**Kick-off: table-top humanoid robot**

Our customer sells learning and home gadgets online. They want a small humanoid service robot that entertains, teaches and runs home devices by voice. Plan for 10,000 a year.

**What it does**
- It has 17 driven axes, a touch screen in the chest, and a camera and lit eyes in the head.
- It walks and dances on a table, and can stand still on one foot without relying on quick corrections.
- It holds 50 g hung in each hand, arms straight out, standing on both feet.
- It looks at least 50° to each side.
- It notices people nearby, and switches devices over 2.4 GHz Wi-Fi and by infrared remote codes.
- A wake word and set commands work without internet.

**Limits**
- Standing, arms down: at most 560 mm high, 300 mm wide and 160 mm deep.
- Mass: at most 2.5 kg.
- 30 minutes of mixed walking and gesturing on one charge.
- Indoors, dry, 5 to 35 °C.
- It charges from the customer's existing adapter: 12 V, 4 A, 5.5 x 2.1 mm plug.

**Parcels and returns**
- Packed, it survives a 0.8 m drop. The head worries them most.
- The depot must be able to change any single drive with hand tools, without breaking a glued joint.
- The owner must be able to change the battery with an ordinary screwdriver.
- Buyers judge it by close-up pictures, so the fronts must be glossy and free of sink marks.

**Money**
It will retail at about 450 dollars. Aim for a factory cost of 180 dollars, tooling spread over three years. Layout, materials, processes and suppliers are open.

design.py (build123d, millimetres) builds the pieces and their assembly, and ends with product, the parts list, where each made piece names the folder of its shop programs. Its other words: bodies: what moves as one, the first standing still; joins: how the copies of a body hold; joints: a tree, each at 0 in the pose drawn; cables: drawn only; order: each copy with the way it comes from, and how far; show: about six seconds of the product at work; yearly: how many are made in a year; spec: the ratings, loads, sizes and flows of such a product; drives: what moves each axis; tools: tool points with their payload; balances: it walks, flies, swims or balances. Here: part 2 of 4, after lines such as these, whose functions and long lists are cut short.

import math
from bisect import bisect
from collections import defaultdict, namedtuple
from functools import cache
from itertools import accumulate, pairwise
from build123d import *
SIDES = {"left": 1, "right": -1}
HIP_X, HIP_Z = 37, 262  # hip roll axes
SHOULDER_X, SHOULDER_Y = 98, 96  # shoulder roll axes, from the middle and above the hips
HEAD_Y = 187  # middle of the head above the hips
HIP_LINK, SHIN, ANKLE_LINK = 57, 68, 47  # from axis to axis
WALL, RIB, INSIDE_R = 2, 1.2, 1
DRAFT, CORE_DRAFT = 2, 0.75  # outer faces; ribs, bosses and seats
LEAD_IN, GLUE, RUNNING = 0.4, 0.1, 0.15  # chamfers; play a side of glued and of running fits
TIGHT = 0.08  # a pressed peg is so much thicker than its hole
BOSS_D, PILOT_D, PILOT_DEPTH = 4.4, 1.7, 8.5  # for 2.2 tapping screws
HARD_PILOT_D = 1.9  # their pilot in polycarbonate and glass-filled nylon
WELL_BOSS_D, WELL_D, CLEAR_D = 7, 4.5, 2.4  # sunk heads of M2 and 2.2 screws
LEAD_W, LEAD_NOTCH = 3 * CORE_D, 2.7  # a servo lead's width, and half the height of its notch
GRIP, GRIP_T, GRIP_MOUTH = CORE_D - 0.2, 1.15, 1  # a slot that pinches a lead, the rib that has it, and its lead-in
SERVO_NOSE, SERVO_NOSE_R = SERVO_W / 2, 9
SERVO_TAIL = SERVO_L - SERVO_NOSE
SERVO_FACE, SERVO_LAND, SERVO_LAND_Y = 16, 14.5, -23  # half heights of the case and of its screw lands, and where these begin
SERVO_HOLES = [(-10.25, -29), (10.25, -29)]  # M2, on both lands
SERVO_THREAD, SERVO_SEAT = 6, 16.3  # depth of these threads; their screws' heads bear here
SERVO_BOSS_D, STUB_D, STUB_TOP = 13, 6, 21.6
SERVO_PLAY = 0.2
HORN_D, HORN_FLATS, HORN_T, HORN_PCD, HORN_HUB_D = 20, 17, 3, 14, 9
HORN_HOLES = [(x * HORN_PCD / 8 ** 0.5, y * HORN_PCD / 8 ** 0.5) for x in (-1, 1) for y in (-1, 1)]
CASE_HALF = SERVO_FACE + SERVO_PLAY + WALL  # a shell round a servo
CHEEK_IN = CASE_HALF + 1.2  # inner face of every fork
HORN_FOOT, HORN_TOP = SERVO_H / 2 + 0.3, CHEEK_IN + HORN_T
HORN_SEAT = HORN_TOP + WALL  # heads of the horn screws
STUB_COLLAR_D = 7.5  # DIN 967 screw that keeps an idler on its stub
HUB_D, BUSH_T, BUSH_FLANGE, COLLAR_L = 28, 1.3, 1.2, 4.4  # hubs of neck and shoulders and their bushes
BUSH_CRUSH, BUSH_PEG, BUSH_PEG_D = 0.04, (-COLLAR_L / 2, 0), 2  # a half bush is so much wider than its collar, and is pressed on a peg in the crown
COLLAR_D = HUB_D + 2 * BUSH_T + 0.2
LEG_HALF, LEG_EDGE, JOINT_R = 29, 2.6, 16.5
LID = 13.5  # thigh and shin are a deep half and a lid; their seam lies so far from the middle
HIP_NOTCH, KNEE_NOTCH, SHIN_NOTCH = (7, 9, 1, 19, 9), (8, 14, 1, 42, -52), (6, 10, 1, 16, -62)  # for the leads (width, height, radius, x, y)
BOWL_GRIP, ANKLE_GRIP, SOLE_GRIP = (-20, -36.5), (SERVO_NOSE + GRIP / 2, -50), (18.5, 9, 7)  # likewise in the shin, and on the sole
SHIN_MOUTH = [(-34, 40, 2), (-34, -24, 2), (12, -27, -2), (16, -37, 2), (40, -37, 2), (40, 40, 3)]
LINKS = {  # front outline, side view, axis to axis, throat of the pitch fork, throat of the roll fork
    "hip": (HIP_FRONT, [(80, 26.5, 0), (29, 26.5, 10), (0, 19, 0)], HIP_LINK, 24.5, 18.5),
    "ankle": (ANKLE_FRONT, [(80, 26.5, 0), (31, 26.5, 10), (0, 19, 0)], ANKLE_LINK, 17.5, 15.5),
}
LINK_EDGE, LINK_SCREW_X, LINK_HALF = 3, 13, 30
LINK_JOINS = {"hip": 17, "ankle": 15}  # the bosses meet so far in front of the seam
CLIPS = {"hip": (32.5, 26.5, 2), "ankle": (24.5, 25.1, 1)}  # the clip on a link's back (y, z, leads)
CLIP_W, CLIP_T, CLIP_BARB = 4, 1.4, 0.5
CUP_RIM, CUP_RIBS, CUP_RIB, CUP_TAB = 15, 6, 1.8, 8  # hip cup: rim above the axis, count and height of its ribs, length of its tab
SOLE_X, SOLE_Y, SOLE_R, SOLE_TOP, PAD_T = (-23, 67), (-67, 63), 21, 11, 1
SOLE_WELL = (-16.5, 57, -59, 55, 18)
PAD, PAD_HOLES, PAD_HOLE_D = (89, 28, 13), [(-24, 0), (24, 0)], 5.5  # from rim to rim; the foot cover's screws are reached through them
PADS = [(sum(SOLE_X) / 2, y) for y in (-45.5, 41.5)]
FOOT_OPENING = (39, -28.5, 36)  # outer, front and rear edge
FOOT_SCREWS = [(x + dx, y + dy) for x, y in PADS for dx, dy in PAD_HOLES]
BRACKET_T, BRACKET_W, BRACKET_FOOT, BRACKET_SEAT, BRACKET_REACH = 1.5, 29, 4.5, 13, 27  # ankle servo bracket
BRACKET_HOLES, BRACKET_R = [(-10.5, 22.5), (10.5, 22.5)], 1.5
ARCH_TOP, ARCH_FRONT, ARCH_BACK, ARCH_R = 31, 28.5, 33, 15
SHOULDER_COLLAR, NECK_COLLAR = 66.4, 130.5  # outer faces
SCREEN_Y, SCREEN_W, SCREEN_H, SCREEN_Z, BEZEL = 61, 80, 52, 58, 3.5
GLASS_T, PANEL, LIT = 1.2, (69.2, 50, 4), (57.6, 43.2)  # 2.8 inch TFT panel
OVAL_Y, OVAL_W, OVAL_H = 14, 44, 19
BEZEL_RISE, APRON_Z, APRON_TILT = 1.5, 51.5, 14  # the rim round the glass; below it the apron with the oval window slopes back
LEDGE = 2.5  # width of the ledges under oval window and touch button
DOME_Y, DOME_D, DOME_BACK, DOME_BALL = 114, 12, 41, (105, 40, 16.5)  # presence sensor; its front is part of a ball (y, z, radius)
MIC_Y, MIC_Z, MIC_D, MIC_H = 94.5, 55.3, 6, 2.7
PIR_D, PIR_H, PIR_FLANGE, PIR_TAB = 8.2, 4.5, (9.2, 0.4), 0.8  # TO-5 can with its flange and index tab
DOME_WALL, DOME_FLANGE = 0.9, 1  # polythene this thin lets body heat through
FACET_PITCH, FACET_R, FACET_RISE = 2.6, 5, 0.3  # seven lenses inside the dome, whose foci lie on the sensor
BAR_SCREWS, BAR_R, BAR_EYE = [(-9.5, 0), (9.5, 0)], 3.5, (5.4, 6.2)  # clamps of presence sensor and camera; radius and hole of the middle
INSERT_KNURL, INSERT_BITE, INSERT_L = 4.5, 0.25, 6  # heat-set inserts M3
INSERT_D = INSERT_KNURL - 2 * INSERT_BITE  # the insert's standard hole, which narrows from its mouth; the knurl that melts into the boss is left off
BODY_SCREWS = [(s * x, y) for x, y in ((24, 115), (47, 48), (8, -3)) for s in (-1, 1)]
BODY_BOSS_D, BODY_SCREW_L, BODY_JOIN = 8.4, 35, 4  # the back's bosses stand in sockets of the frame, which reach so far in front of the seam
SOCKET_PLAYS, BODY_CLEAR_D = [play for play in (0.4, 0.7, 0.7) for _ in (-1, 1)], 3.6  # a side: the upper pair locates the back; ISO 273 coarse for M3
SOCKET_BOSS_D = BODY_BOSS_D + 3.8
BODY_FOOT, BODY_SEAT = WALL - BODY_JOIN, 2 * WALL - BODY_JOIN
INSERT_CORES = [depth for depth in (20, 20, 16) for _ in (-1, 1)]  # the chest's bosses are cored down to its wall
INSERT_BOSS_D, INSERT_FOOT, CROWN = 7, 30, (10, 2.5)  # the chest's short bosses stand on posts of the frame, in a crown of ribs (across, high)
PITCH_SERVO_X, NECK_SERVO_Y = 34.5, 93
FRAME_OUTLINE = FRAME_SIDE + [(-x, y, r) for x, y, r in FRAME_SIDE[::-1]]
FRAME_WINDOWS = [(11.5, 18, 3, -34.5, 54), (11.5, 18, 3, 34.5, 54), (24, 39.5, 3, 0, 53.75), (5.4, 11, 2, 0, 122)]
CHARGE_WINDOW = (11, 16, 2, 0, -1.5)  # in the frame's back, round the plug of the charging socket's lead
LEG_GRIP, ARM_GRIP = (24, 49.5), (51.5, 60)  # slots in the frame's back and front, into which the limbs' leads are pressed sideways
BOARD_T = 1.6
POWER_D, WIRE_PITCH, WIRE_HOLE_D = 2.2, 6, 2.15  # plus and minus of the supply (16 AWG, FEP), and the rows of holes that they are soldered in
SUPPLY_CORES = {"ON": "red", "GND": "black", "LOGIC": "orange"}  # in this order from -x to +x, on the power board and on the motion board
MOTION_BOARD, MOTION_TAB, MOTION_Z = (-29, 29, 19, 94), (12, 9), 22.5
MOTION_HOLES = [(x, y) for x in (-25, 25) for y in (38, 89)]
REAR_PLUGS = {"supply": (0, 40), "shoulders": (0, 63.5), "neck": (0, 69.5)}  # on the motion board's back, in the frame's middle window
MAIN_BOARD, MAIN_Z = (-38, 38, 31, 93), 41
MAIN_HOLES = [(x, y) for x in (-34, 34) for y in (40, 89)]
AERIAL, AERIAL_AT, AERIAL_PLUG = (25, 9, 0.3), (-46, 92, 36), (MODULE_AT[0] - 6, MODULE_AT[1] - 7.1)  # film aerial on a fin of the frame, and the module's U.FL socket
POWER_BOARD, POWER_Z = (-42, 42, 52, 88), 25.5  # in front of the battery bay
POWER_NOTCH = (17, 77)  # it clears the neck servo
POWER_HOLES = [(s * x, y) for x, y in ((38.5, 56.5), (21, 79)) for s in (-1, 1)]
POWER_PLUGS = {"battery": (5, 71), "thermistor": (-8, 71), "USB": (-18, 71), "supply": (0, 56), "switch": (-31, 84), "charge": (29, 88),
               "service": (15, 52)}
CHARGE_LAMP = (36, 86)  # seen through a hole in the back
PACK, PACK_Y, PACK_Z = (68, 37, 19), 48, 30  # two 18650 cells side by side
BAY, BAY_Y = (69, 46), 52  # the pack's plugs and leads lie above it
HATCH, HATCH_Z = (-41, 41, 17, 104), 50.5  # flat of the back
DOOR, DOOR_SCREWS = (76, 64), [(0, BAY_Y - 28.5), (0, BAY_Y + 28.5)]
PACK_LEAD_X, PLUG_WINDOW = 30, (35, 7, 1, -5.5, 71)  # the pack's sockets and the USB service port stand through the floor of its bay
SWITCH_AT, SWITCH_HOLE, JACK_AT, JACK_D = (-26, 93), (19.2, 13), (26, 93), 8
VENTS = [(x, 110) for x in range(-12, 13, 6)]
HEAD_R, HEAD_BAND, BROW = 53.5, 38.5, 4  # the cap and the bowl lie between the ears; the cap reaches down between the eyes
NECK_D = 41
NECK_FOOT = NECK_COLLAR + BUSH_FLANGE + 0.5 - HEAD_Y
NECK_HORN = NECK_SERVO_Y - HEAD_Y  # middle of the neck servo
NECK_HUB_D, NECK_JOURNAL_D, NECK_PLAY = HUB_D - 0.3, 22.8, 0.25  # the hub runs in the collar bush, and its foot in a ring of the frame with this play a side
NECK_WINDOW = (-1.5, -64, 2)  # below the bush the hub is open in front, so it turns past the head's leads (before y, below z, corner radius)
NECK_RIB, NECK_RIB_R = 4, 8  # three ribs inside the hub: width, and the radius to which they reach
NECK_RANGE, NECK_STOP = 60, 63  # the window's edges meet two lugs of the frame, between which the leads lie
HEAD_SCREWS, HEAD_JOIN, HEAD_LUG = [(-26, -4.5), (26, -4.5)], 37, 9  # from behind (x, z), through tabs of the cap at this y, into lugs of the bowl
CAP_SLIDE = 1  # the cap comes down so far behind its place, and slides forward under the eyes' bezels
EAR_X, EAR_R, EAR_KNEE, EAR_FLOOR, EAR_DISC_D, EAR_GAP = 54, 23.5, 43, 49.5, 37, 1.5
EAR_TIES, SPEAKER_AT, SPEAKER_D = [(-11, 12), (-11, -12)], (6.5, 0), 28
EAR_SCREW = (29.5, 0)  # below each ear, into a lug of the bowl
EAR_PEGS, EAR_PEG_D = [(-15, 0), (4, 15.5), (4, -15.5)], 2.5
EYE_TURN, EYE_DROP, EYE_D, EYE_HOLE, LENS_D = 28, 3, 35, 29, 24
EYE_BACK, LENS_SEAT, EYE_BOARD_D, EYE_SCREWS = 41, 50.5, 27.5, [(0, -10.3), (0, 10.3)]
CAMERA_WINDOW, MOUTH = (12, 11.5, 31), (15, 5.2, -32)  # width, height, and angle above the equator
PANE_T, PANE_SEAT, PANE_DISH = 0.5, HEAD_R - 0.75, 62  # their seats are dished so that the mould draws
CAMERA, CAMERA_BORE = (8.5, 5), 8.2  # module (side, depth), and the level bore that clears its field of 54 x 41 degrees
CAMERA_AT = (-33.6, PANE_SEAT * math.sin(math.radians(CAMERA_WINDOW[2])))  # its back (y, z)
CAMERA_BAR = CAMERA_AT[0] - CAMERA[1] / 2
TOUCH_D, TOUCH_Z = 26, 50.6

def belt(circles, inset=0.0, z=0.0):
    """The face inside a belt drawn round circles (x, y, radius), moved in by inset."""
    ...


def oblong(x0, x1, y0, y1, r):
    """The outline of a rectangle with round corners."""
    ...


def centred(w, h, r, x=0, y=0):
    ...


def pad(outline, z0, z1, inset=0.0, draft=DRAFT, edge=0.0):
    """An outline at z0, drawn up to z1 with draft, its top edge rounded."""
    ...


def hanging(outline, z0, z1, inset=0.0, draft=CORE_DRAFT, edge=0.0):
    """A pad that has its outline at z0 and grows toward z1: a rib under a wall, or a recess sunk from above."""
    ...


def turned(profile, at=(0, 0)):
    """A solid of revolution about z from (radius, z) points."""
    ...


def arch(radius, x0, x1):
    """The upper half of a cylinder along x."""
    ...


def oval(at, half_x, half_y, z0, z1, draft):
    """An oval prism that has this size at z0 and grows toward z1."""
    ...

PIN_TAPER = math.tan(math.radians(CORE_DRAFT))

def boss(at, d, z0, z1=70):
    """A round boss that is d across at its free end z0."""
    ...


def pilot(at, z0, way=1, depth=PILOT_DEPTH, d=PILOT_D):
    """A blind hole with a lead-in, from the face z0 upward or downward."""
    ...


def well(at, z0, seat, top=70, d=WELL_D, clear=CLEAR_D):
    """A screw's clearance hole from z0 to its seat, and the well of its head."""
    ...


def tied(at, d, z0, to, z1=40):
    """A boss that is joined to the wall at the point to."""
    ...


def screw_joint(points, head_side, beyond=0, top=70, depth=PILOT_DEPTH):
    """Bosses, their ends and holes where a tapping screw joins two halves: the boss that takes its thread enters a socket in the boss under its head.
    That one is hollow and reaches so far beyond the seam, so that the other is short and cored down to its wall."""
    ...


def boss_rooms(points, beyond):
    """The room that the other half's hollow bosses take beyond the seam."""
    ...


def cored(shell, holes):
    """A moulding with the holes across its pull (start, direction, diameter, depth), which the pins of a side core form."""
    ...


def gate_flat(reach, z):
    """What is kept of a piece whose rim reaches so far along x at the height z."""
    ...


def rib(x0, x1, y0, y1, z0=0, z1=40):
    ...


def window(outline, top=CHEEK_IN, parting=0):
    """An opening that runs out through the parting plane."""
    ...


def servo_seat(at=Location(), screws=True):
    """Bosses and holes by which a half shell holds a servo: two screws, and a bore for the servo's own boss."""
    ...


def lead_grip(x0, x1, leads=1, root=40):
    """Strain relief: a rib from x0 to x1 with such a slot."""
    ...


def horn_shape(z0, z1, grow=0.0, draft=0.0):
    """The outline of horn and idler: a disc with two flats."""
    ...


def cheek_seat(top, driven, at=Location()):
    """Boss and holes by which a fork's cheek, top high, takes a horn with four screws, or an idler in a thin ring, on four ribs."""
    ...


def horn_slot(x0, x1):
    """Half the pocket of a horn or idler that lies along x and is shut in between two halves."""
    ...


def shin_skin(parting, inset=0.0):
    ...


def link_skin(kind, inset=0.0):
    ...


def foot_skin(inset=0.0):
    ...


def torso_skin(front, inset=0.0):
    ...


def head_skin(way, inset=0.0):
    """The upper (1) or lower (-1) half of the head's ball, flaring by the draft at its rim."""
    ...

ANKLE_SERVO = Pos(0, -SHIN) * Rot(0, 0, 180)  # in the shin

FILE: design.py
@cache
def shin_half(driven):
    """The deep, driven half of a shin, or its lid: one cheek of the knee, the open bowl under it, and the stem round the ankle pitch servo."""
    parting = -LID if driven else LID
    _, holes = servo_seat(ANKLE_SERVO)
    front, rear = ((x, -y - SHIN) for x, y in SERVO_HOLES)
    bosses = [boss(front, WELL_BOSS_D - 0.4, SERVO_LAND), tied(rear, WELL_BOSS_D - 0.4, SERVO_LAND, (rear[0] + 4, rear[1] - 2.4))]
    seat, seat_holes = cheek_seat(LEG_HALF, driven)
    grips = [Pos(*BOWL_GRIP) * Rot(0, 0, -90) * lead_grip(-3, 12), Pos(*ANKLE_GRIP) * lead_grip(-0.1, 5)] if driven else []
    with BuildPart() as shin:
        add(shin_skin(parting))
        add(shin_skin(parting, WALL) - [seat, *bosses, *grips], mode=Mode.SUBTRACT)
        add(window(SHIN_MOUTH, parting=parting), mode=Mode.SUBTRACT)
        if driven:
            add(window(centred(*SHIN_NOTCH), LEAD_NOTCH, parting), mode=Mode.SUBTRACT)
        add(holes + seat_holes, mode=Mode.SUBTRACT)
    return shin.part


def make_left_shin_lid():
    return shin_half(False)


def make_left_shin():
    return mirror(shin_half(True), Plane.XY)


def make_right_shin_lid():
    return mirror(shin_half(False), Plane.XY)


def make_right_shin():
    return shin_half(True)


def link_screws(kind):
    """They stand midway between the walls of the two throats."""
    _, _, length, throat, roll_throat = LINKS[kind]
    return [(s * LINK_SCREW_X, (throat + length - roll_throat) / 2 + 0.1) for s in (-1, 1)]


def lead_clip(y, z, leads):
    """A barbed hook that pinches leads flat on the wall at the height z, and the window through which the mould forms it."""
    half = leads * LEAD_W / 2 + 0.5
    x0, x1, y0, y1, under = -half - CLIP_T, half + CLIP_T, y - CLIP_W / 2, y + CLIP_W / 2, z + GRIP - 0.2
    with BuildPart() as hook:
        add(pad(oblong(x0, x1, y0, y1, 0.5), z - 1.5, under + CLIP_T))
        add(pad(oblong(-half, half, y0 - 2, y1 + 2, 0.5), z - 4, under), mode=Mode.SUBTRACT)
        add(pad(oblong(0, x1 + 2, y0 - 2, y1 + 2, 0.5), z - 4, under - CLIP_BARB), mode=Mode.SUBTRACT)
    return hook.solid(), pad(oblong(-half, x1 + 2, y0 - 1.5, y1 + 1.5, 0.5), z - 4, z + 1.5)


@cache
def link_half(kind, driven):
    """Front or driven back of a hip or ankle link, alike for both legs: one cheek of the roll fork, and half of each hollow cheek of the pitch fork."""
    _, side, length, throat, roll_throat = LINKS[kind]
    gap = oblong(-CHEEK_IN, CHEEK_IN, -50, throat, 3)
    seat, seat_holes = cheek_seat(side[0][1], driven, Pos(0, length))
    if kind == "ankle" and not driven:  # the idler's ring is left out where it would run into the wall
        seat -= [pad(oblong(*sorted((s * 4, s * HORN_D)), length + 0.9, length + HORN_D, 1), 0, 40, draft=0.6) for s in (-1, 1)]
    bosses, spigots, holes = screw_joint(link_screws(kind), driven, LINK_JOINS[kind])
    tie = (BOSS_D if driven else RIB - 0.2) / 2
    bosses += [rib(x - tie, x + tie, throat + 1, length - roll_throat - 0.5) for x, _ in link_screws(kind)]
    backing = rib(0.05 - HORN_SEAT, HORN_SEAT - 0.05, -HORN_FLATS / 2 - RIB, HORN_FLATS / 2 + RIB)
    # The walls behind horn and idler stand free of the throat's walls, on three ribs
    backing -= [pad(oblong(-HORN_TOP - 0.15, HORN_TOP + 0.15, *sorted((s * 0.5, s * (HORN_FLATS / 2 + 0.1))), 0.3), -2, 30, draft=CORE_DRAFT) for s in (-1, 1)]
    web = rib(-40, 40, length - roll_throat - WALL + 0.4, length - roll_throat)
    hook, opening = lead_clip(*CLIPS[kind])
    with BuildPart() as link:
        add(link_skin(kind))
        add(link_skin(kind, WALL) - [hanging(gap, 0, 40, -RIB - 0.1), backing, web, seat, *bosses], mode=Mode.SUBTRACT)
        add([hanging(gap, 0, 40), window(oblong(-40, 40, length - roll_throat - 0.1, 100, 2))], mode=Mode.SUBTRACT)
        add([horn_slot(-HORN_TOP - 0.15, HORN_TOP + 0.15), arch(STUB_COLLAR_D / 2 + 0.3, -HORN_SEAT - 0.5, HORN_SEAT + 0.5)], mode=Mode.SUBTRACT)
        if driven:
            add(opening, mode=Mode.SUBTRACT)
            add(hook)
        else:
            add(boss_rooms(link_screws(kind), LINK_JOINS[kind]), mode=Mode.SUBTRACT)
        for spigot in spigots:
            add(spigot)
        add(holes + seat_holes, mode=Mode.SUBTRACT)
    return mirror(link.part, Plane.XY) if driven else link.part


def link_holes(side, kind, driven):
    """Two of the pitch horn's four screws pass each half, in the cheek that faces the other leg."""
    way = SIDES[side] * (1 if kind == "ankle" else -1)
    steps = (LINK_HALF, WELL_D, 4.8), (HORN_SEAT + 0.1, CLEAR_D, 3.5)
    return [((way * x, y, z), (-way, 0, 0), d, depth) for x, d, depth in steps for y, z in HORN_HOLES if (z < 0) == driven]


def link_piece(side, kind, driven):
    return cored(link_half(kind, driven), link_holes(side, kind, driven))


def make_left_hip_link_front():
    return link_piece("left", "hip", False)


def make_left_hip_link_back():
    return link_piece("left", "hip", True)


def make_right_hip_link_front():
    return link_piece("right", "hip", False)


def make_right_hip_link_back():
    return link_piece("right", "hip", True)


def make_left_ankle_link_front():
    return link_piece("left", "ankle", False)


def make_left_ankle_link_back():
    return link_piece("left", "ankle", True)


def make_right_ankle_link_front():
    return link_piece("right", "ankle", False)


def make_right_ankle_link_back():
    return link_piece("right", "ankle", True)


def cup_shape(half_x, half_y, z0=0, y=0):
    """A block that is rounded like a servo's nose; the servo's axis lies along y at z = CUP_RIM."""
    with BuildPart() as block:
        with BuildSketch(Plane((0, y, z0))):
            Rectangle(2 * half_x + 0.5, 2 * half_y + 0.5)
        extrude(amount=CUP_RIM + half_x - z0, taper=0.6)
        fillet(block.edges().filter_by(Axis.Y).group_by(Axis.Z)[-1], half_x - SERVO_NOSE + SERVO_NOSE_R)
    return block.solid()


def make_hip_cup():
    """Ribbed cover of a hip roll servo's nose, upside down. Its tab lies on the frame's floor."""
    inside, pitch = SERVO_NOSE + SERVO_PLAY, 2 * SERVO_FACE / CUP_RIBS
    with BuildPart() as cup:
        add(cup_shape(inside + WALL - 0.2, CASE_HALF - 0.2))
        add([cup_shape(inside + WALL - 0.2 + CUP_RIB, 1, y=(k - (CUP_RIBS - 1) / 2) * pitch) for k in range(CUP_RIBS)])
        add(pad(oblong(0, inside + CUP_TAB, -2 * pitch, 2 * pitch, 1), 0, WALL))
        add(cup_shape(inside, SERVO_FACE + SERVO_PLAY, -1), mode=Mode.SUBTRACT)
        add(Solid.extrude(FRONTAL * belt([(0, CUP_RIM, SERVO_BOSS_D / 2 + SERVO_PLAY), (0, -5, SERVO_BOSS_D / 2 + 0.8)], z=-30), (0, -60, 0)),
            mode=Mode.SUBTRACT)
    return cup.part


@cache
def make_left_sole():
    """A deck with a skirt, and a sunk well for the ankle roll servo; the pads stick under the well and the skirt."""
    outline, sunk = oblong(*SOLE_X, *SOLE_Y, SOLE_R), oblong(*SOLE_WELL)
    floor, posts = PAD_T + WALL, [(x, s * y) for x, y in BRACKET_HOLES for s in (-1, 1)]
    with BuildPart() as groove:
        add(pad(outline, PAD_T, SOLE_TOP - WALL, WALL, CORE_DRAFT))
        add(hanging(sunk, PAD_T, SOLE_TOP, -WALL + 0.2), mode=Mode.SUBTRACT)
        fillet(groove.faces().sort_by(Axis.Z)[-1].edges(), INSIDE_R)
    with BuildPart() as sole:
        add(pad(outline, PAD_T, SOLE_TOP, edge=1.2))
        add([groove.part, hanging(sunk, floor, SOLE_TOP + 1, edge=INSIDE_R)], mode=Mode.SUBTRACT)
        add(pad([(PADS[0][0], y, 0.7) for y in SOLE_WELL[2:4]], floor - 1, floor + 3, draft=CORE_DRAFT))
        add([pad([(x, s * y, 0.8) for x, y in BRACKET_HOLES], floor - 1, BRACKET_SEAT - 2, draft=CORE_DRAFT) for s in (-1, 1)])
        add([boss(at, WELL_BOSS_D, SOLE_TOP, floor - 1) for at in FOOT_SCREWS] + [boss(at, BOSS_D, BRACKET_SEAT, floor - 1) for at in posts])
        add(Pos(*SOLE_GRIP) * Rot(180, 0, 0) * lead_grip(-3, 5, root=SOLE_GRIP[2] - floor + 1))
        add([pilot(at, BRACKET_SEAT, -1) for at in posts], mode=Mode.SUBTRACT)
        add([Pos(0, 0, SOLE_TOP) * hole.mirror(Plane.XY) for hole in screw_joint(FOOT_SCREWS, True)[2]], mode=Mode.SUBTRACT)
    return sole.part


def make_right_sole():
    return mirror(make_left_sole(), Plane.YZ)


@cache
def make_left_foot_cover():
    outer, front, rear = FOOT_OPENING
    bosses, spigots, holes = screw_joint(FOOT_SCREWS, False)
    with BuildPart() as cover:
        add(foot_skin())
        add(foot_skin(WALL) - bosses, mode=Mode.SUBTRACT)
        add(hanging(oblong(-40, outer, front, rear, 3), -1, 50), mode=Mode.SUBTRACT)
        add(spigots)
        add(holes, mode=Mode.SUBTRACT)
    return cover.part


def make_right_foot_cover():
    return mirror(make_left_foot_cover(), Plane.YZ)


def make_sole_pad():
    with BuildPart() as sole_pad:
        with BuildSketch():
            RectangleRounded(*PAD)
            with Locations(*PAD_HOLES):
                Circle(PAD_HOLE_D / 2, mode=Mode.SUBTRACT)
        extrude(amount=PAD_T)
    return sole_pad.part


def make_servo_bracket():
    """Steel angle between the ankle roll servo's land and the sole; it stands where it does on the foot."""
    top, y = BRACKET_SEAT + BRACKET_T, SERVO_LAND
    with BuildPart() as bracket:
        with BuildSketch(Plane.YZ) as angle:
            Polygon((y, BRACKET_FOOT), (y + BRACKET_T, BRACKET_FOOT), (y + BRACKET_T, BRACKET_SEAT), (BRACKET_REACH, BRACKET_SEAT), (BRACKET_REACH, top),
                    (y, top), align=None)
            fillet(angle.vertices().sort_by_distance((y + BRACKET_T, BRACKET_SEAT))[0], BRACKET_T)
            fillet(angle.vertices().sort_by_distance((y, top))[0], 2 * BRACKET_T)
        extrude(amount=BRACKET_W / 2, both=True)
        fillet(bracket.edges().filter_by(Axis.Z).group_by(Axis.Y)[-1] + bracket.edges().filter_by(Axis.Y).group_by(Axis.Z)[0], BRACKET_R)
        with Locations(*[(*hole, top) for hole in BRACKET_HOLES]):
            Hole(CLEAR_D / 2, BRACKET_T)
        with BuildSketch(Plane.XZ.offset(-y)):
            with Locations(*[(x, ANKLE_Z + z) for x, z in SERVO_HOLES]):
                Circle(CLEAR_D / 2)
        extrude(amount=-BRACKET_T, mode=Mode.SUBTRACT)
    return bracket.part


# ---------------------------------------------------------------- torso

COLLARS = [Pos(SHOULDER_COLLAR, SHOULDER_Y), Pos(-SHOULDER_COLLAR, SHOULDER_Y) * Rot(0, 0, 180), Pos(0, NECK_COLLAR) * Rot(0, 0, 90)]  # x points outward
APRON_FACE = Pos(0, OVAL_Y, APRON_Z) * Rot(APRON_TILT, 0, 0)


def torso_shell(front, flat, room, bosses):
    """Chest or back without its own fittings: a raised flat, the collars of neck and shoulders, and the arch for the legs."""
    ring = COLLAR_D / 2 + WALL
    outer = [at * (arch(ring, -4, 1) & pad(oblong(-9, 0, -30, 30, 1), 0, 30, draft=CORE_DRAFT)) for at in COLLARS[:2]]
    inner = [at * rib(-COLLAR_L, 5, -30, 30) for at in COLLARS]
    r, tip = (BUSH_PEG_D + TIGHT) / 2, HUB_D / 2 + RUNNING + 0.15
    peg = turned([(0, tip), (r - 0.2, tip), (r + 0.01, tip + 0.2), (r + 0.03, ring - 1), (0, ring - 1)], BUSH_PEG)
    with BuildPart() as shell:
        half = ARCH_FRONT if front else ARCH_BACK
        with BuildSketch(Plane.YZ) as side:
            Polygon((-40, -1), (ARCH_TOP, -1), (ARCH_TOP - 1, half), (-40, half), align=None)
            fillet(side.vertices().sort_by_distance((ARCH_TOP, half))[0], ARCH_R)
        legs = extrude(amount=80, both=True, mode=Mode.PRIVATE)
        add(torso_skin(front) + [flat, *outer] - legs)
        add(room - [*inner, *bosses], mode=Mode.SUBTRACT)
        add(COLLARS[2] * (arch(ring, -1, 5) & pad(oblong(-0.25, 9, -30, 30, 1), 0, 30, draft=CORE_DRAFT)), mode=Mode.SUBTRACT)  # the neck bush's flange lies sunk
        add([at * arch(COLLAR_D / 2, -COLLAR_L - 1, 2) for at in COLLARS], mode=Mode.SUBTRACT)
        add([at * peg for at in COLLARS])
    return shell.part


def oval_prism(inset=0.0, below=0.0):
    """The oval window's outline, from its seat or so far below it."""
    prism = oval((0, OVAL_Y), OVAL_W / 2 - 0.3 - inset, OVAL_H / 2 - 0.3 - inset, APRON_Z - 10, APRON_Z + 5, DRAFT)
    return prism.split(Plane(APRON_FACE).offset(-WALL + 0.2 - below))

def make_chest():
    bezel = pad(centred(SCREEN_W + 2 * BEZEL, SCREEN_H + 2 * BEZEL, 6, 0, SCREEN_Y), SCREEN_Z - BEZEL_RISE - 1, SCREEN_Z, -1, 35, 2.5)
    bosses = [boss(at, INSERT_BOSS_D, INSERT_FOOT) - pilot(at, INSERT_FOOT, 1, depth, INSERT_D - depth * PIN_TAPER) for at, depth in zip(BODY_SCREWS, INSERT_CORES)]
    bosses += [boss((0, MIC_Y), MIC_D + 2.6, MIC_Z - MIC_H)]
    posts = [(x, DOME_Y + y) for x, y in BAR_SCREWS]
    bosses += [boss(at, BOSS_D, DOME_BACK + DOME_FLANGE) for at in posts] + [oval_prism(-RIB - 0.3, RIB + 0.3)]
    with BuildPart() as chest:
        add(torso_shell(True, bezel, torso_skin(True, WALL), bosses))
        add(hanging(centred(SCREEN_W + 0.3, SCREEN_H + 0.3, 3, 0, SCREEN_Y), SCREEN_Z - GLASS_T, SCREEN_Z + 3, draft=DRAFT), mode=Mode.SUBTRACT)
        add(hanging(centred(PANEL[0] + 0.6, PANEL[1] + 0.6, 1, 0, SCREEN_Y), SCREEN_Z - 6, SCREEN_Z), mode=Mode.SUBTRACT)
        add([oval_prism(), oval_prism(LEDGE, 3), boss((0, DOME_Y), DOME_D, 60, DOME_BACK - 2)], mode=Mode.SUBTRACT)
        add([pilot((0, MIC_Y), MIC_Z - MIC_H, 1, MIC_H, MIC_D + 2 * GLUE), boss((0, MIC_Y), 1.5, MIC_Z - 1, 62)], mode=Mode.SUBTRACT)
        add([pilot(at, DOME_BACK + DOME_FLANGE, 1, PILOT_DEPTH - DOME_FLANGE) for at in posts], mode=Mode.SUBTRACT)
    return chest.part


def make_back():
    hatch, bay = oblong(*HATCH, 7), centred(*BAY, 1, 0, BAY_Y)
    bosses = [boss(at, BODY_BOSS_D, BODY_FOOT) for at in BODY_SCREWS] + [hanging(bay, PACK_Z - WALL, 60, -WALL + 0.2)]
    bosses += [tied((x, y), BOSS_D, HATCH_Z - 10, (x, y + math.copysign(3, BAY_Y - y)), 60) for x, y in DOOR_SCREWS]
    bosses += [boss(at, BOSS_D + 0.4, POWER_Z) for at in POWER_HOLES]
    above = PACK_Y + PACK[1] / 2 + 0.3
    stops = [pad(oblong(*sorted((s * (BAY[0] / 2 - 2), s * (BAY[0] / 2 + 1))), above, above + 1.6, 0.4), PACK_Z - 1, HATCH_Z - 6, draft=0.6) for s in (-1, 1)]
    with BuildPart() as back:
        add(torso_shell(False, pad(hatch, 36, HATCH_Z, edge=2.5), torso_skin(False, WALL) + pad(hatch, 35, HATCH_Z - WALL, WALL, edge=1), bosses))
        add([boss(at, BODY_BOSS_D, BODY_FOOT, ARCH_BACK + 1) for at in BODY_SCREWS])
        add(hanging(bay, PACK_Z, 60) - stops, mode=Mode.SUBTRACT)
        add([well(at, BODY_FOOT, BODY_SEAT, d=6, clear=BODY_CLEAR_D) for at in BODY_SCREWS] + [pilot(at, HATCH_Z, -1) for at in DOOR_SCREWS], mode=Mode.SUBTRACT)
        add([pilot(at, POWER_Z) for at in POWER_HOLES] + [boss(CHARGE_LAMP, 2, HATCH_Z - 3, 60)], mode=Mode.SUBTRACT)
        add([hanging(centred(*PLUG_WINDOW), PACK_Z - WALL - 1, PACK_Z + 1), boss(JACK_AT, JACK_D + 0.2, HATCH_Z - 3, 60)], mode=Mode.SUBTRACT)
        add([hanging(centred(*SWITCH_HOLE, 0.3, *SWITCH_AT), HATCH_Z - 3, 60), *(hanging(centred(2, 7, 0.8, *at), 36, 60) for at in VENTS)], mode=Mode.SUBTRACT)
    return mirror(back.part, Plane.XY)


def make_battery_door():
    with BuildPart() as door:
        add(pad(centred(*DOOR, 5, 0, BAY_Y), 0, WALL, edge=1))
        for s in (-1, 1):  # ribs that enter the bay and hold the pack down
            add(hanging(centred(PACK[0] - 6, RIB, 0.4, 0, BAY_Y + s * (BAY[1] - 1 - RIB) / 2), PACK_Z + PACK[2] - HATCH_Z - 4, 0.5))
            add(hanging(centred(PACK[0] - 6, RIB, 0.4, 0, PACK_Y + s * PACK[2] / 2), PACK_Z + PACK[2] - HATCH_Z, 0.5))
        with Locations(*[(*at, WALL) for at in DOOR_SCREWS]):
            Hole(CLEAR_D / 2, WALL)
    return door.part


def make_oval_window():
    with BuildPart() as pane:
        add(oval_prism(GLUE))
        split(bisect_by=Plane(APRON_FACE), keep=Keep.BOTTOM)
        add(APRON_FACE * gate_flat(OVAL_W / 2 - GLUE, 0).mirror(Plane.XY), mode=Mode.INTERSECT)
    return pane.part


def make_sensor_dome():
    """Lens of the presence sensor, and seat of its TO-5 can: the flange lies in a counterbore, the tab in a notch."""
    (y, z, r), seat, (flange, flange_t) = DOME_BALL, PIR_D / 2 + 0.15, PIR_FLANGE
    centre, inside = Plane((0, y - DOME_Y, z), (0, -1, 0), (1, 0, 0)), r - DOME_WALL
    facets = []
    for at in [Location(), *PolarLocations(FACET_PITCH, 6)]:
        u, v = at.position.X, at.position.Y + DOME_Y - y
        way = Vector(u, v, (inside ** 2 - u * u - v * v) ** 0.5) / inside
        facets.append(Pos(way * (inside - FACET_RISE + FACET_R)) * Solid.make_sphere(FACET_R, Plane(centre.origin, (0, 0, 1), (1, 0, 0))))
    with BuildPart() as dome:
        add(boss((0, 0), DOME_D - 0.2, 60, DOME_BACK - 2) & Solid.make_sphere(r, centre))
        split(bisect_by=Plane.XY.offset(DOME_BACK))
        add(pad([(*at, BAR_R) for at in BAR_SCREWS], DOME_BACK, DOME_BACK + DOME_FLANGE))
        add((turned([(0, DOME_BACK), (seat + 0.05, DOME_BACK), (seat - 0.2, 60), (0, 60)]) & Solid.make_sphere(inside, centre)) - facets, mode=Mode.SUBTRACT)
        add(boss((0, 0), flange + 0.3, DOME_BACK + flange_t, DOME_BACK - 1), mode=Mode.SUBTRACT)
        add(pad(centred(2 * PIR_TAB + 0.5, PIR_TAB + 0.3, 0.2, flange / 2), DOME_BACK - 1, DOME_BACK + flange_t), mode=Mode.SUBTRACT)
        with Locations(*[(*at, DOME_BACK + DOME_FLANGE) for at in BAR_SCREWS]):
            Hole(CLEAR_D / 2, DOME_FLANGE)
    return dome.part


def neck_stop():
    """The wedge whose flanks the edges of the hub's window meet. The leads' notch parts it into two lugs."""
    edge, lintel, corner = NECK_WINDOW
    turn, tip = math.radians(NECK_STOP), NECK_JOURNAL_D / 2 + 0.2
    flank = [((z * math.cos(turn) + edge) / math.sin(turn), z) for z in (tip, CASE_HALF - 1)]
    with BuildPart() as stop:
        with BuildSketch(Plane.XZ):
            Polygon(*flank, *[(-x, z) for x, z in flank[::-1]], align=None)
        extrude(amount=-HEAD_Y)
        add(rib(-20, 20, NECK_SERVO_Y + CHEEK_IN + 1.5, HEAD_Y + lintel - corner, tip - 1), mode=Mode.INTERSECT)
    return stop.solid()


def chest_post(at):
    """A post of the frame; its ribs stand up round the chest's boss, with a lead-in."""
    (across, high), r = CROWN, INSERT_BOSS_D / 2 + 0.1
    top = INSERT_FOOT + high
    with BuildPart() as post:
        add(boss((0, 0), INSERT_BOSS_D, INSERT_FOOT, CASE_HALF - 0.5))
        add([Rot(0, 0, turn) * pad(centred(across + 0.5, RIB + 0.4, 0.5), CASE_HALF - 0.5, top, draft=CORE_DRAFT) for turn in (-45, 45)])
        add(turned([(0, INSERT_FOOT), (r, INSERT_FOOT), (r + 0.05, top - 1), (r + LEAD_IN + 0.1, top + 0.1), (0, top + 0.1)]), mode=Mode.SUBTRACT)
    return Pos(*at) * post.solid()


def frame_half(front):
    """Half of the torso frame. The two shut the neck and shoulder servos in, close a ring round the foot of the head's hub, and are screwed to the hip roll servos."""
    under, flank, face = CASE_HALF - WALL, SERVO_NOSE + 0.1, SERVO_FACE + 0.1
    hips = [(s * HIP_X + x, -y) for s in (-1, 1) for x, y in SERVO_HOLES]
    top = CASE_HALF - 0.5
    one_side = [rib(x, x + 1.4, SHOULDER_Y - 24, SHOULDER_Y + 13, 0, top) for x in (PITCH_SERVO_X - face - 1.6, PITCH_SERVO_X + face + 0.2)]
    one_side += [rib(PITCH_SERVO_X - face - 1, PITCH_SERVO_X + face + 1, y, y + RIB, flank, top) for y in (SHOULDER_Y - 22, SHOULDER_Y + 1)]
    one_side += [rib(flank, PITCH_SERVO_X - face - 1, y, y + RIB, 0, top) for y in (NECK_SERVO_Y - 11, NECK_SERVO_Y + 11)]
    one_side += [rib(HIP_X - flank - 1.6, HIP_X - flank - 0.2, CUP_RIM + 2.5, 25, 0, top),
                 rib(HIP_X - 6, HIP_X + 6, SERVO_TAIL + 0.3, SERVO_TAIL + 1.7, 0, top)]
    one_side += [rib(13, 14.4, CUP_RIM - WALL - 1.5, SHOULDER_Y - 30, 6, top)]
    middle = [rib(-flank - 1.5, flank + 1.5, y, y + 1.7, 0, top) for y in (NECK_SERVO_Y - face - 1.7, NECK_SERVO_Y + face)]
    ring = NECK_SERVO_Y + CHEEK_IN + LEAD_IN
    middle += [rib(-BODY_SCREWS[1][0] + 1, BODY_SCREWS[1][0] - 1, ring, ring + WALL, 0, top)]
    (grip_x, grip_y), grip_l = (ARM_GRIP, LEAD_W) if front else (LEG_GRIP, 2 * LEAD_W)
    neck = Pos(0, NECK_SERVO_Y) * Rot(0, 0, 90)
    with BuildPart() as frame:
        add(pad(FRAME_OUTLINE, under, CASE_HALF))
        add(one_side + [r.mirror(Plane.YZ) for r in one_side] + middle + [rib(-19.5, 19.5, CUP_RIM - WALL - 1.6, CUP_RIM - WALL - 0.2, 0, top)])
        rim = max(frame.faces().filter_by_position(Axis.Z, under - 0.01, under + 0.01), key=lambda floor: floor.area).outer_wire().edges()
        fillet([edge for edge in frame.edges().filter_by_position(Axis.Z, under - 0.01, under + 0.01) if edge not in rim], RIB / 2)
        add([boss(at, WELL_BOSS_D - 0.4, SERVO_LAND, top) for at in hips])
        if front:
            add([boss(at, BODY_CLEAR_D + 3, BODY_JOIN, top) for at in BODY_SCREWS] + [chest_post(at) for at in BODY_SCREWS])
            add([boss(at, SOCKET_BOSS_D + 0.8, BODY_JOIN, -1) for at in BODY_SCREWS], mode=Mode.SUBTRACT)
            (x, y, z), (length, width, _) = AERIAL_AT, AERIAL
            add(pad(centred(WALL, length + 3, 0.6, x + WALL / 2, y), top, z + width / 2 + 1, draft=CORE_DRAFT))
            add([boss(at, BOSS_D, MOTION_Z - PILOT_DEPTH - RIB, top) for at in MOTION_HOLES])
            for holes, z in ((MOTION_HOLES, MOTION_Z), (MAIN_HOLES, MAIN_Z)):
                add([boss(at, BOSS_D, z, top) for at in holes])
                add([pilot(at, z, -1, d=HARD_PILOT_D) for at in holes], mode=Mode.SUBTRACT)
        else:
            add([boss(at, SOCKET_BOSS_D, -BODY_JOIN, top) for at in BODY_SCREWS])
            add([boss(at, BODY_BOSS_D + 2 * play, BODY_FOOT, 20) for at, play in zip(BODY_SCREWS, SOCKET_PLAYS)], mode=Mode.SUBTRACT)
            add(Pos(*POWER_PLUGS["charge"]) * window(centred(*CHARGE_WINDOW), 20), mode=Mode.SUBTRACT)
        add(Pos(0, SHOULDER_Y) * arch(SERVO_BOSS_D / 2 + 0.1, -60, 60), mode=Mode.SUBTRACT)
        # Fore and aft the neck servo has more play than the hub, so a level push on the head goes into the ring, and not into its spline
        add([neck * arch(SERVO_BOSS_D / 2 + NECK_PLAY + 0.05, -19, 19), neck * arch(NECK_JOURNAL_D / 2 + NECK_PLAY, 19, 24)], mode=Mode.SUBTRACT)
        if front:
            add(neck_stop())
        add([pad(centred(grip_l + 3, GRIP + 0.05, 0.4, s * (grip_x + 1.3), grip_y), under - 1, 20, draft=CORE_DRAFT) for s in (-1, 1)], mode=Mode.SUBTRACT)
        add(window(centred(2 * flank + 0.6, 2 * face + 0.6, 0.6, 0, NECK_SERVO_Y), 20), mode=Mode.SUBTRACT)
        add([window(centred(*opening), 20) for opening in FRAME_WINDOWS], mode=Mode.SUBTRACT)
        add([boss(at, BODY_CLEAR_D, top, end) for at in BODY_SCREWS for end in (-BODY_JOIN - 1, INSERT_FOOT + 1)], mode=Mode.SUBTRACT)
        add([well(at, SERVO_LAND, SERVO_SEAT, 20) for at in hips], mode=Mode.SUBTRACT)
    return frame.part


def make_frame_front():
    return frame_half(True)


def make_frame_back():
    return mirror(frame_half(False), Plane.XY)


def make_motion_board():
    with BuildPart() as board:
        with BuildSketch():
            Polygon(*motion_outline(), align=None)
            with Locations(*MOTION_HOLES):
                Circle(CLEAR_D / 2, mode=Mode.SUBTRACT)
            with Locations(REAR_PLUGS["supply"]), GridLocations(WIRE_PITCH, 0, len(SUPPLY_CORES), 1):
                Circle(WIRE_HOLE_D / 2, mode=Mode.SUBTRACT)
        extrude(amount=BOARD_T)
    return board.part


def motion_outline():
    """The motion board has a tab that brings its infrared lamp behind the oval window."""
    (x0, x1, y0, y1), (half, tip) = MOTION_BOARD, MOTION_TAB
    return [(x1, y1), (x0, y1), (x0, y0), (-half - 3, y0), (-half, y0 - 3), (-half, tip), (half, tip), (half, y0 - 3), (half + 3, y0), (x1, y0)]


def make_main_board():
    x0, x1, y0, y1 = MAIN_BOARD
    with BuildPart() as board:
        with BuildSketch():
            Polygon((x1, y1), (x0, y1), (x0, y0), (x1, y0), align=None)
            with Locations(*MAIN_HOLES):
                Circle(CLEAR_D / 2, mode=Mode.SUBTRACT)
        extrude(amount=BOARD_T)
    return board.part


def power_outline():
    (_, x1, y0, y1), (half, low) = POWER_BOARD, POWER_NOTCH
    side = [(x1, y0), (x1, y1), (half, y1), (half, low + 2), (half - 2, low)]
    return side + [(-x, y) for x, y in side[::-1]]


def make_power_board():
    with BuildPart() as board:
        with BuildSketch():
            Polygon(*power_outline(), align=None)
            with Locations(*POWER_HOLES):
                Circle(CLEAR_D / 2, mode=Mode.SUBTRACT)
            with Locations(POWER_PLUGS["switch"]), GridLocations(WIRE_PITCH, 0, 2, 1):
                Circle(WIRE_HOLE_D / 2, mode=Mode.SUBTRACT)
        extrude(amount=BOARD_T)
    return board.part


# ---------------------------------------------------------------- head

EYES = [Rot(0, 0, s * EYE_TURN) * Rot(90 + EYE_DROP, 0, 0) for s in (1, -1)]  # z points out of the eye
LAMPS = [at * Rot(0, 0, 90) for at in EYES]  # the lamp boards' screws lie level, where a driver passes over the bowl's rim
EARS = [Location(Plane((0, 0, 0), (0, 0, -1), (s, 0, 0))) for s in (1, -1)]  # z points out of the ear, x down


def brow(play):
    """The room of the cap's tongue between the eyes."""
    return hanging(oblong(-9.7, 9.7, -60, -45, 0.5), -BROW - play, 1, -play)


def head_band(way):
    """What lies between the ears, on one side of the head's equator."""
    band = pad(oblong(-HEAD_BAND, HEAD_BAND, -70, 70, 1), 0, 80, draft=0.6)
    return band if way > 0 else band.mirror(Plane.XY)


def pane_place(pane):
    return Rot(90 - pane[2], 0, 0) * Pos(0, 0, PANE_SEAT)


def pane_seat(pane):
    """The dished seat of a flat window."""
    return pane_place(pane) * extrude(SlotOverall(pane[0] + 0.2, pane[1] + 0.2), 1.5, taper=-PANE_DISH)


def mouth_hole():
    """The way of the light to the mouth, which the mould draws along z."""
    (width, height, angle), at = MOUTH, pane_place(MOUTH).position
    return oval((0, at.Y), width / 2 - 1.9, (height / 2 - 1.3) * math.sin(math.radians(-angle)), at.Z + 8, at.Z - 6, CORE_DRAFT)


def camera_bore(length=50):
    """The camera's opening, which a side core forms."""
    (y, z), r = CAMERA_AT, CAMERA_BORE / 2
    return Solid.make_cone(r, r + length * math.tan(math.radians(DRAFT)), length, Plane((0, y - CAMERA[1] - 1.8, z), (1, 0, 0), (0, -1, 0)))


CAMERA_SCREWS = [(x, y + CAMERA_BAR) for x, y in BAR_SCREWS]
CAP_HOLES = [((x, HEAD_JOIN + WALL + 0.1, z), (0, -1, 0), CLEAR_D, 3.5) for x, z in HEAD_SCREWS]
BOWL_HOLES = [((x, HEAD_JOIN + y, z), (0, -1, 0), d, depth) for y, d, depth in ((12, WELL_D, 8), (0, PILOT_D, HEAD_LUG + 2)) for x, z in HEAD_SCREWS]
BOWL_HOLES += [((s * HEAD_BAND, 0, -EAR_SCREW[0]), (-s, 0, 0), PILOT_D, HEAD_LUG + 2) for s in (-1, 1)]


def cap_moulding():
    """Its front lies under the eyes' bezels; the screws in the two tabs at its back keep it there."""
    side, depth = CAMERA
    y, z = CAMERA_AT
    floor = z - side / 2
    tabs = [rib(x - 4, x + 4, HEAD_JOIN, HEAD_JOIN + WALL - 0.05, low - 3.5, 45) & head_skin(1, WALL / 2) for x, low in HEAD_SCREWS]
    ribs = [boss(at, BOSS_D, floor) for at in CAMERA_SCREWS] + [boss((0, 0), TOUCH_D + 3, TOUCH_Z - WALL + 0.2)]
    ribs += [hanging(oblong(-side / 2 - 1.5, side / 2 + 1.5, y - depth - 1.4, y + 1.5, 1), floor, 55, draft=0.6)
             - pad(oblong(-side / 2 - 0.2, side / 2 + 0.2, y - depth - 0.2, y + 0.2, 0.5), floor - 1, 48, draft=0.6)]
    ribs += [rib(-RIB / 2, RIB / 2, y - depth - 1, y + 1, z + side / 2, 55)]
    camera_seat = pane_seat(CAMERA_WINDOW)
    with BuildPart() as cap:
        add(head_skin(1) & (head_band(1) + brow(-0.1)))
        add(head_skin(1, WALL) - ribs, mode=Mode.SUBTRACT)
        add([at * Solid.make_cylinder(EYE_HOLE / 2 + 0.7 * CAP_SLIDE, 20, Plane.XY.offset(40)) & head_band(1) for at in EYES], mode=Mode.SUBTRACT)
        add([camera_seat, boss((0, 0), TOUCH_D, TOUCH_Z), boss((0, 0), TOUCH_D - 2 * LEDGE, TOUCH_Z - 3)], mode=Mode.SUBTRACT)
        add(pad(oblong(-3.8, 3.8, y - depth - 2, y + 3, 0.5), floor - 1, z + 3.8, draft=CORE_DRAFT), mode=Mode.SUBTRACT)  # for the lens and the lead
        add(tabs)
        add([pilot(at, floor) for at in CAMERA_SCREWS], mode=Mode.SUBTRACT)
    return cap.part


def make_head_cap():
    return cored(cap_moulding() - camera_bore(), CAP_HOLES)


def bowl_moulding():
    """The lower half of the head with its neck and the hub that sits on the neck horn. In the collar bush the hub is a closed tube."""
    hub, journal, neck, tip, floor = NECK_HUB_D / 2, NECK_JOURNAL_D / 2, NECK_D / 2, NECK_HORN + CHEEK_IN, NECK_HORN + HORN_TOP
    chin = -(HEAD_R ** 2 - (neck + 5) ** 2) ** 0.5
    edge, lintel, corner = NECK_WINDOW
    ribs = [Rot(0, 0, turn) * pad(oblong(NECK_RIB_R, hub - 0.5, y, y + NECK_RIB, 1.2), floor + 1, NECK_FOOT + WALL - 0.5, draft=0.6)
            for turn, y in ((0, edge + 0.2), (90, -NECK_RIB / 2), (180, -edge - 0.2 - NECK_RIB))]
    foot = turned([(0, tip), (journal - 0.05 - LEAD_IN, tip), (journal - 0.05, tip + LEAD_IN), (journal, floor + WALL), (0, floor + WALL)])
    lugs = [rib(x - BOSS_D / 2, x + BOSS_D / 2, HEAD_JOIN - HEAD_LUG, HEAD_JOIN - 0.07, -z - 3, 50) for x, z in HEAD_SCREWS]
    lugs += [rib(*sorted((s * (HEAD_BAND - HEAD_LUG), s * 45)), -BOSS_D / 2, BOSS_D / 2, EAR_SCREW[0] - 3, 50) for s in (-1, 1)]
    mouth_seat = pane_seat(MOUTH)
    with BuildPart() as bowl:
        add(head_skin(-1) & head_band(-1))
        add(turned([(0, chin + 2), (neck + 7.5, chin + 2.5), (neck + 0.2, chin - 3.6), (neck, NECK_FOOT), (hub, NECK_FOOT), (hub - 0.15, floor), (0, floor)]))
        fillet(bowl.edges().filter_by(lambda edge: abs(edge.center().Z - chin + 3.6) < 0.01), 6)
        add(head_skin(-1, WALL) - [lug.mirror(Plane.XY) for lug in lugs], mode=Mode.SUBTRACT)
        add(turned([(0, chin + 3), (neck + 4, chin + 3), (neck - WALL + 0.2, chin - 2.6), (neck - WALL, NECK_FOOT + WALL), (hub - WALL + 0.15, NECK_FOOT + WALL),
                    (hub - WALL, floor + WALL), (0, floor + WALL)]) - ribs, mode=Mode.SUBTRACT)
        with BuildSketch(Plane.YZ) as opening:
            Polygon((-neck, tip), (edge + 0.05, tip), (edge - 0.05, lintel), (-neck, lintel), align=None)
            fillet(opening.vertices().sort_by_distance((edge, lintel))[0], corner)
        extrude(amount=neck, both=True, mode=Mode.SUBTRACT)
        add(foot)
        add([at * Solid.extrude(belt([(0, 0, EYE_HOLE / 2), (0, 20, EYE_HOLE / 2 + 0.3)], z=40), (0, 0, 20)) for at in EYES], mode=Mode.SUBTRACT)
        add([brow(0.1), mouth_seat, mouth_hole()], mode=Mode.SUBTRACT)
        add(Pos(0, 0, NECK_HORN) * horn_shape(CHEEK_IN - 1, HORN_TOP, 0.1, CORE_DRAFT), mode=Mode.SUBTRACT)
        add([boss(at, CLEAR_D, floor + 3, floor - 1) for at in HORN_HOLES] + [boss((0, 0), 6.4, floor + 3, floor - 1)], mode=Mode.SUBTRACT)
    return bowl.part


def make_head_bowl():
    return cored(bowl_moulding(), BOWL_HOLES)


def head_pane(width, height):
    with BuildPart() as pane:
        with BuildSketch():
            SlotOverall(width, height)
        extrude(amount=PANE_T)
    return pane.part


def make_camera_window():
    return head_pane(*CAMERA_WINDOW[:2])


def make_mouth_lens():
    return head_pane(*MOUTH[:2])


def make_touch_button():
    with BuildPart() as button:
        add(boss((0, 0), TOUCH_D - 2 * GLUE, TOUCH_Z, 60) & head_skin(1, -0.3))
    return button.part


def make_clamp_bar():
    with BuildPart() as clamp:
        add(pad([circle for at in BAR_SCREWS for circle in ((*at, BAR_R), (0, 0, BAR_EYE[0]))], -WALL, 0))
        Hole(BAR_EYE[1] / 2, WALL)
        with Locations(*BAR_SCREWS):
            Hole(CLEAR_D / 2, WALL)
    return clamp.part


def ear_shape(inset=0.0):
    """The side of the head's ball, running out into the ear's cone; z points out of the ear."""
    r, lip = HEAD_R - inset, HEAD_BAND + 1
    rim, knee = ((r * r - z * z) ** 0.5 for z in (lip, EAR_KNEE - inset * 0.7))
    with BuildPart() as ear:
        with BuildSketch(Plane.XZ) as view:
            with BuildLine():
                RadiusArc((rim, lip), (knee, EAR_KNEE - inset * 0.7), -r)
                Polyline((knee, EAR_KNEE - inset * 0.7), (EAR_R - inset * 0.5, EAR_X - inset), (0, EAR_X - inset), (0, HEAD_BAND),
                         (rim + 0.03 + inset / 2, HEAD_BAND), (rim, lip))
            make_face()
            fillet(view.vertices().sort_by_distance((EAR_R, EAR_X))[0], 2.5 - inset)
        revolve(axis=Axis.Z)
    return ear.solid()


def make_ear_shell():
    """One side of the head. Its two long bosses meet those of the other ear; a gap in its lip straddles the bowl's lug, to which it is screwed."""
    sunk, lip = EAR_DISC_D / 2 + EAR_GAP, ((HEAD_R - WALL) ** 2 - HEAD_BAND ** 2) ** 0.5 - 0.1
    under = EAR_FLOOR - WALL
    sleeve, _, sleeve_holes = screw_joint(EAR_TIES[:1], True)
    _, spigots, pilots = screw_joint(EAR_TIES[1:], False)
    with BuildPart() as ear:
        add(ear_shape())
        add(ear_shape(WALL) - [boss((0, 0), 2 * (sunk + WALL), under), tied(EAR_SCREW, WELL_BOSS_D, HEAD_BAND, (lip, 0), 60)], mode=Mode.SUBTRACT)
        add(turned([(lip - 1.3, HEAD_BAND - 2), (lip - 0.1, HEAD_BAND - 2), (lip, HEAD_BAND), (lip + 0.8, HEAD_BAND), (lip - 1.5, HEAD_BAND + 2.5)]))
        add([Rot(0, 0, turn) * boss((lip - 0.3, 0), 1.5, HEAD_BAND - 1.6, HEAD_BAND + 0.5) for turn in (-30, 30, 180)])  # crush ribs that centre it
        add([pad(centred(8, BOSS_D + 0.6, 0.5, lip), HEAD_BAND - 3, HEAD_BAND), well(EAR_SCREW, HEAD_BAND, HEAD_BAND + WALL)], mode=Mode.SUBTRACT)
        add([boss(at, WELL_BOSS_D, 0, under + 1) for at in EAR_TIES] + spigots)
        add(boss(SPEAKER_AT, SPEAKER_D + 2.6, under - 2.5, under + 1))
        add([boss((0, 0), 2 * sunk, EAR_FLOOR), boss(SPEAKER_AT, SPEAKER_D + 2 * GLUE, under, under - 3)], mode=Mode.SUBTRACT)
        add(boss(SPEAKER_AT, SPEAKER_D - 4, under - 1, EAR_FLOOR + 0.5), mode=Mode.SUBTRACT)
        add(sleeve_holes + pilots + [boss(EAR_TIES[1], WELL_D, PILOT_DEPTH + 1)] + [boss(at, EAR_PEG_D - TIGHT - 0.08, under - 3, EAR_FLOOR + 1) for at in EAR_PEGS],
            mode=Mode.SUBTRACT)
    return ear.part


def make_ear_disc():
    """Pressed in on three pegs, over the ear's tie screw. The sound leaves by the gap round it, where it is also prised off."""
    r, peg, foot, top = EAR_DISC_D / 2, EAR_PEG_D / 2, EAR_X - 2, EAR_X + 1
    with BuildPart() as disc:
        with BuildSketch(Plane.XZ):
            with BuildLine():
                TangentArc((0, top), (r - 1, top - 1), tangent=(1, 0))
                Polyline((r - 1, top - 1), (r - 0.1, top - 1.8), (r, foot - 1), (r - 1.5, foot - 1), (r - 1.6, foot + 0.3), (0, foot + 1), (0, top))
            make_face()
        revolve(axis=Axis.Z)
        add([turned([(0, EAR_FLOOR - WALL), (1.1, EAR_FLOOR - WALL), (peg, EAR_FLOOR - WALL + LEAD_IN), (peg + 0.02, EAR_FLOOR), (1.7, EAR_FLOOR),
                     (1.75, foot + 1.2), (0, foot + 1.2)], at) for at in EAR_PEGS])
    return disc.part


def make_eye_ring():
    """Frosted light ring: a bezel that lies on the head, the lens's seat, and a barrel that carries the lamp board."""
    rim, barrel, lens = EYE_D / 2, EYE_HOLE / 2 - GLUE, LENS_D / 2 + GLUE
    on_head = lambda r, lift=0.14: (r, ((HEAD_R + lift) ** 2 - r * r) ** 0.5)
    with BuildPart() as ring:
        with BuildSketch(Plane.XZ):
            with BuildLine():
                Polyline(on_head(rim), on_head(rim - 0.1, 1.4), on_head(lens + 0.1, 1.5), (lens, LENS_SEAT), (lens - 1.5, LENS_SEAT),
                         (lens - 1.4, LENS_SEAT - 1.4),
                         (barrel - 1.7, LENS_SEAT - 1.4), (barrel - 1.6, EYE_BACK), (barrel - 0.3, EYE_BACK), on_head(barrel))
                RadiusArc(on_head(barrel), on_head(rim), HEAD_R)
            make_face()
        revolve(axis=Axis.Z)
        add([hanging([(x, y, BOSS_D / 2), (x, y + math.copysign(1.2, y), BOSS_D / 2)], EYE_BACK, LENS_SEAT) for x, y in EYE_SCREWS])
        add([pilot(at, EYE_BACK, d=HARD_PILOT_D) for at in EYE_SCREWS], mode=Mode.SUBTRACT)
    return ring.part


def make_eye_lens():
    r, top = LENS_D / 2, HEAD_R + 2.2
    with BuildPart() as lens:
        with BuildSketch(Plane.XZ):
            with BuildLine():
                TangentArc((0, top), (r - 0.05, top - 2.2), tangent=(1, 0))
                Polyline((r - 0.05, top - 2.2), (r, LENS_SEAT), (r - 1.5, LENS_SEAT), (r - 1.6, top - 3.6))
                TangentArc((0, top - WALL), (r - 1.6, top - 3.6), tangent=(1, 0))
                Line((0, top - WALL), (0, top))
            make_face()
        revolve(axis=Axis.Z)
        add(gate_flat(r, LENS_SEAT).mirror(Plane.YZ), mode=Mode.INTERSECT)
    return lens.part


def make_eye_board():
    with BuildPart() as board:
        with BuildSketch():
            Circle(EYE_BOARD_D / 2)
            with Locations(*EYE_SCREWS):
                Circle(CLEAR_D / 2, mode=Mode.SUBTRACT)
        extrude(amount=BOARD_T)
    return board.part


# ---------------------------------------------------------------- bought parts

UP = (Align.CENTER, Align.CENTER, Align.MIN)
DOWN = (Align.CENTER, Align.CENTER, Align.MAX)

def make_screw(d, length, head_d, head_h, point=0.0):
    """A pan or button head screw; with point, a tapping screw."""
    tip = [(0.2, -length), (d / 2, point - length)] if point else [(0.38 * d, -length), (d / 2, 0.12 * d - length)]
    with BuildPart() as screw:
        add(turned([(0, -length), *tip, (d / 2, 0), (head_d / 2, 0), (head_d / 2, 0.45 * head_h), (0.31 * head_d, head_h), (0, head_h)]))
        with BuildSketch(Plane.XY.offset(head_h)):
            Rectangle(0.5 * head_d, 0.12 * head_d)
            Rectangle(0.12 * head_d, 0.5 * head_d)
        extrude(amount=-0.6 * head_h, mode=Mode.SUBTRACT)
    return screw.part


def make_insert():
    with BuildPart() as insert:
        Cylinder(INSERT_D / 2, INSERT_L, align=DOWN)
        Hole(1.5)
    return insert.part


def make_screen():
    """Cover glass on z = 0 with the panel behind it; the lit area lies a little deeper than the printed border."""
    with BuildPart() as screen:
        with BuildSketch():
            RectangleRounded(SCREEN_W, SCREEN_H, 3)
        extrude(amount=GLASS_T)
        Box(*PANEL, align=DOWN)
        with Locations((0, 0, GLASS_T)):
            Box(*LIT, 0.2, align=DOWN, mode=Mode.SUBTRACT)
            with Locations((SCREEN_W / 2 - 4, 4.5)):
                Hole(2.5, 0.3)
    return screen.part


def make_battery():
    with BuildPart() as pack:
        with BuildSketch(Plane.YZ):
            with Locations((0, PACK[2] / 2)):
                SlotOverall(*PACK[1:])
        extrude(amount=PACK[0] / 2, both=True)
    return pack.part


def make_speaker():
    with BuildPart() as speaker:
        r = SPEAKER_D / 2
        add(turned([(0, -5), (6.75, -5), (6.75, -3.1), (11, -3.1), (r - 2.3, -1.1), (r, -1.1), (r, 0), (r - 2, 0), (r - 2, -0.5), (5, -1.8), (0, -1)]))
    return speaker.part


def make_camera():
    side, depth = CAMERA
    with BuildPart() as camera:
        Box(side, side, depth, align=UP)
        Cylinder(3.5, depth + 2.5, align=UP)
    return camera.part


def make_microphone():
    with BuildPart() as capsule:
        Cylinder(MIC_D / 2, MIC_H, align=UP)
    return capsule.part


def make_presence_sensor():
    flange, thickness = PIR_FLANGE
    with BuildPart() as can:
        Cylinder(PIR_D / 2, PIR_H, align=UP)
        Cylinder(flange / 2, thickness, align=UP)
        with Locations((flange / 2, 0)):
            Box(2 * PIR_TAB, PIR_TAB, thickness, align=UP)
    return can.part


def make_aerial():
    with BuildPart() as aerial:
        Box(*AERIAL, align=UP)
    return aerial.part


def make_touch_sensor():
    with BuildPart() as sensor:
        Box(14.5, 11, 1, align=DOWN)
        Box(3, 3, 2, align=DOWN)
    return sensor.part


def make_switch():
    with BuildPart() as switch:
        Box(19, 12.7, 11, align=DOWN)
        Box(21, 15, 2, align=UP)
        with Locations((-3.5, 0), (3.5, 0)):
            Box(0.8, 4.8, 17.1, align=DOWN)
        with BuildSketch(Plane.XZ):
            Polygon((-8.3, 2), (8.3, 2), (8.3, 5.1), (-8.3, 3.1), align=None)
        extrude(amount=5, both=True)
        with BuildSketch(Plane.XZ):  # the sprung barbs that catch behind the panel
            Polygon((-9.4, -8), (9.4, -8), (10.1, -WALL - 0.05), (-10.1, -WALL - 0.05), align=None)
        extrude(amount=2, both=True)
    return switch.part


def make_jack():
    with BuildPart() as jack:
        add(turned([(0, -13), (3.25, -13), (3.25, -8), (4, -8), (4, 0), (5, 0), (5, 2), (2.8, 2), (2.8, -7), (1, -7), (1, 0), (0, 0)]))
    return jack.part


def make_jack_nut():
    with BuildPart() as nut:
        with BuildSketch():
            RegularPolygon(6.5, 6, major_radius=False)
            Circle(JACK_D / 2, mode=Mode.SUBTRACT)
        extrude(amount=4)
    return nut.part


# ---------------------------------------------------------------- where the links stand

FRONTAL = Location(Plane.XZ)  # x across, y up, z forward
SAGITTAL = Location(Plane.YZ)  # x backward, y up, z to the left
OVER = Rot(0, 180, 0)  # a back half lies face down
TORSO = Pos(0, 0, HIP_Z) * FRONTAL
HEAD = Pos(0, 0, HIP_Z + HEAD_Y)
LINK = {}
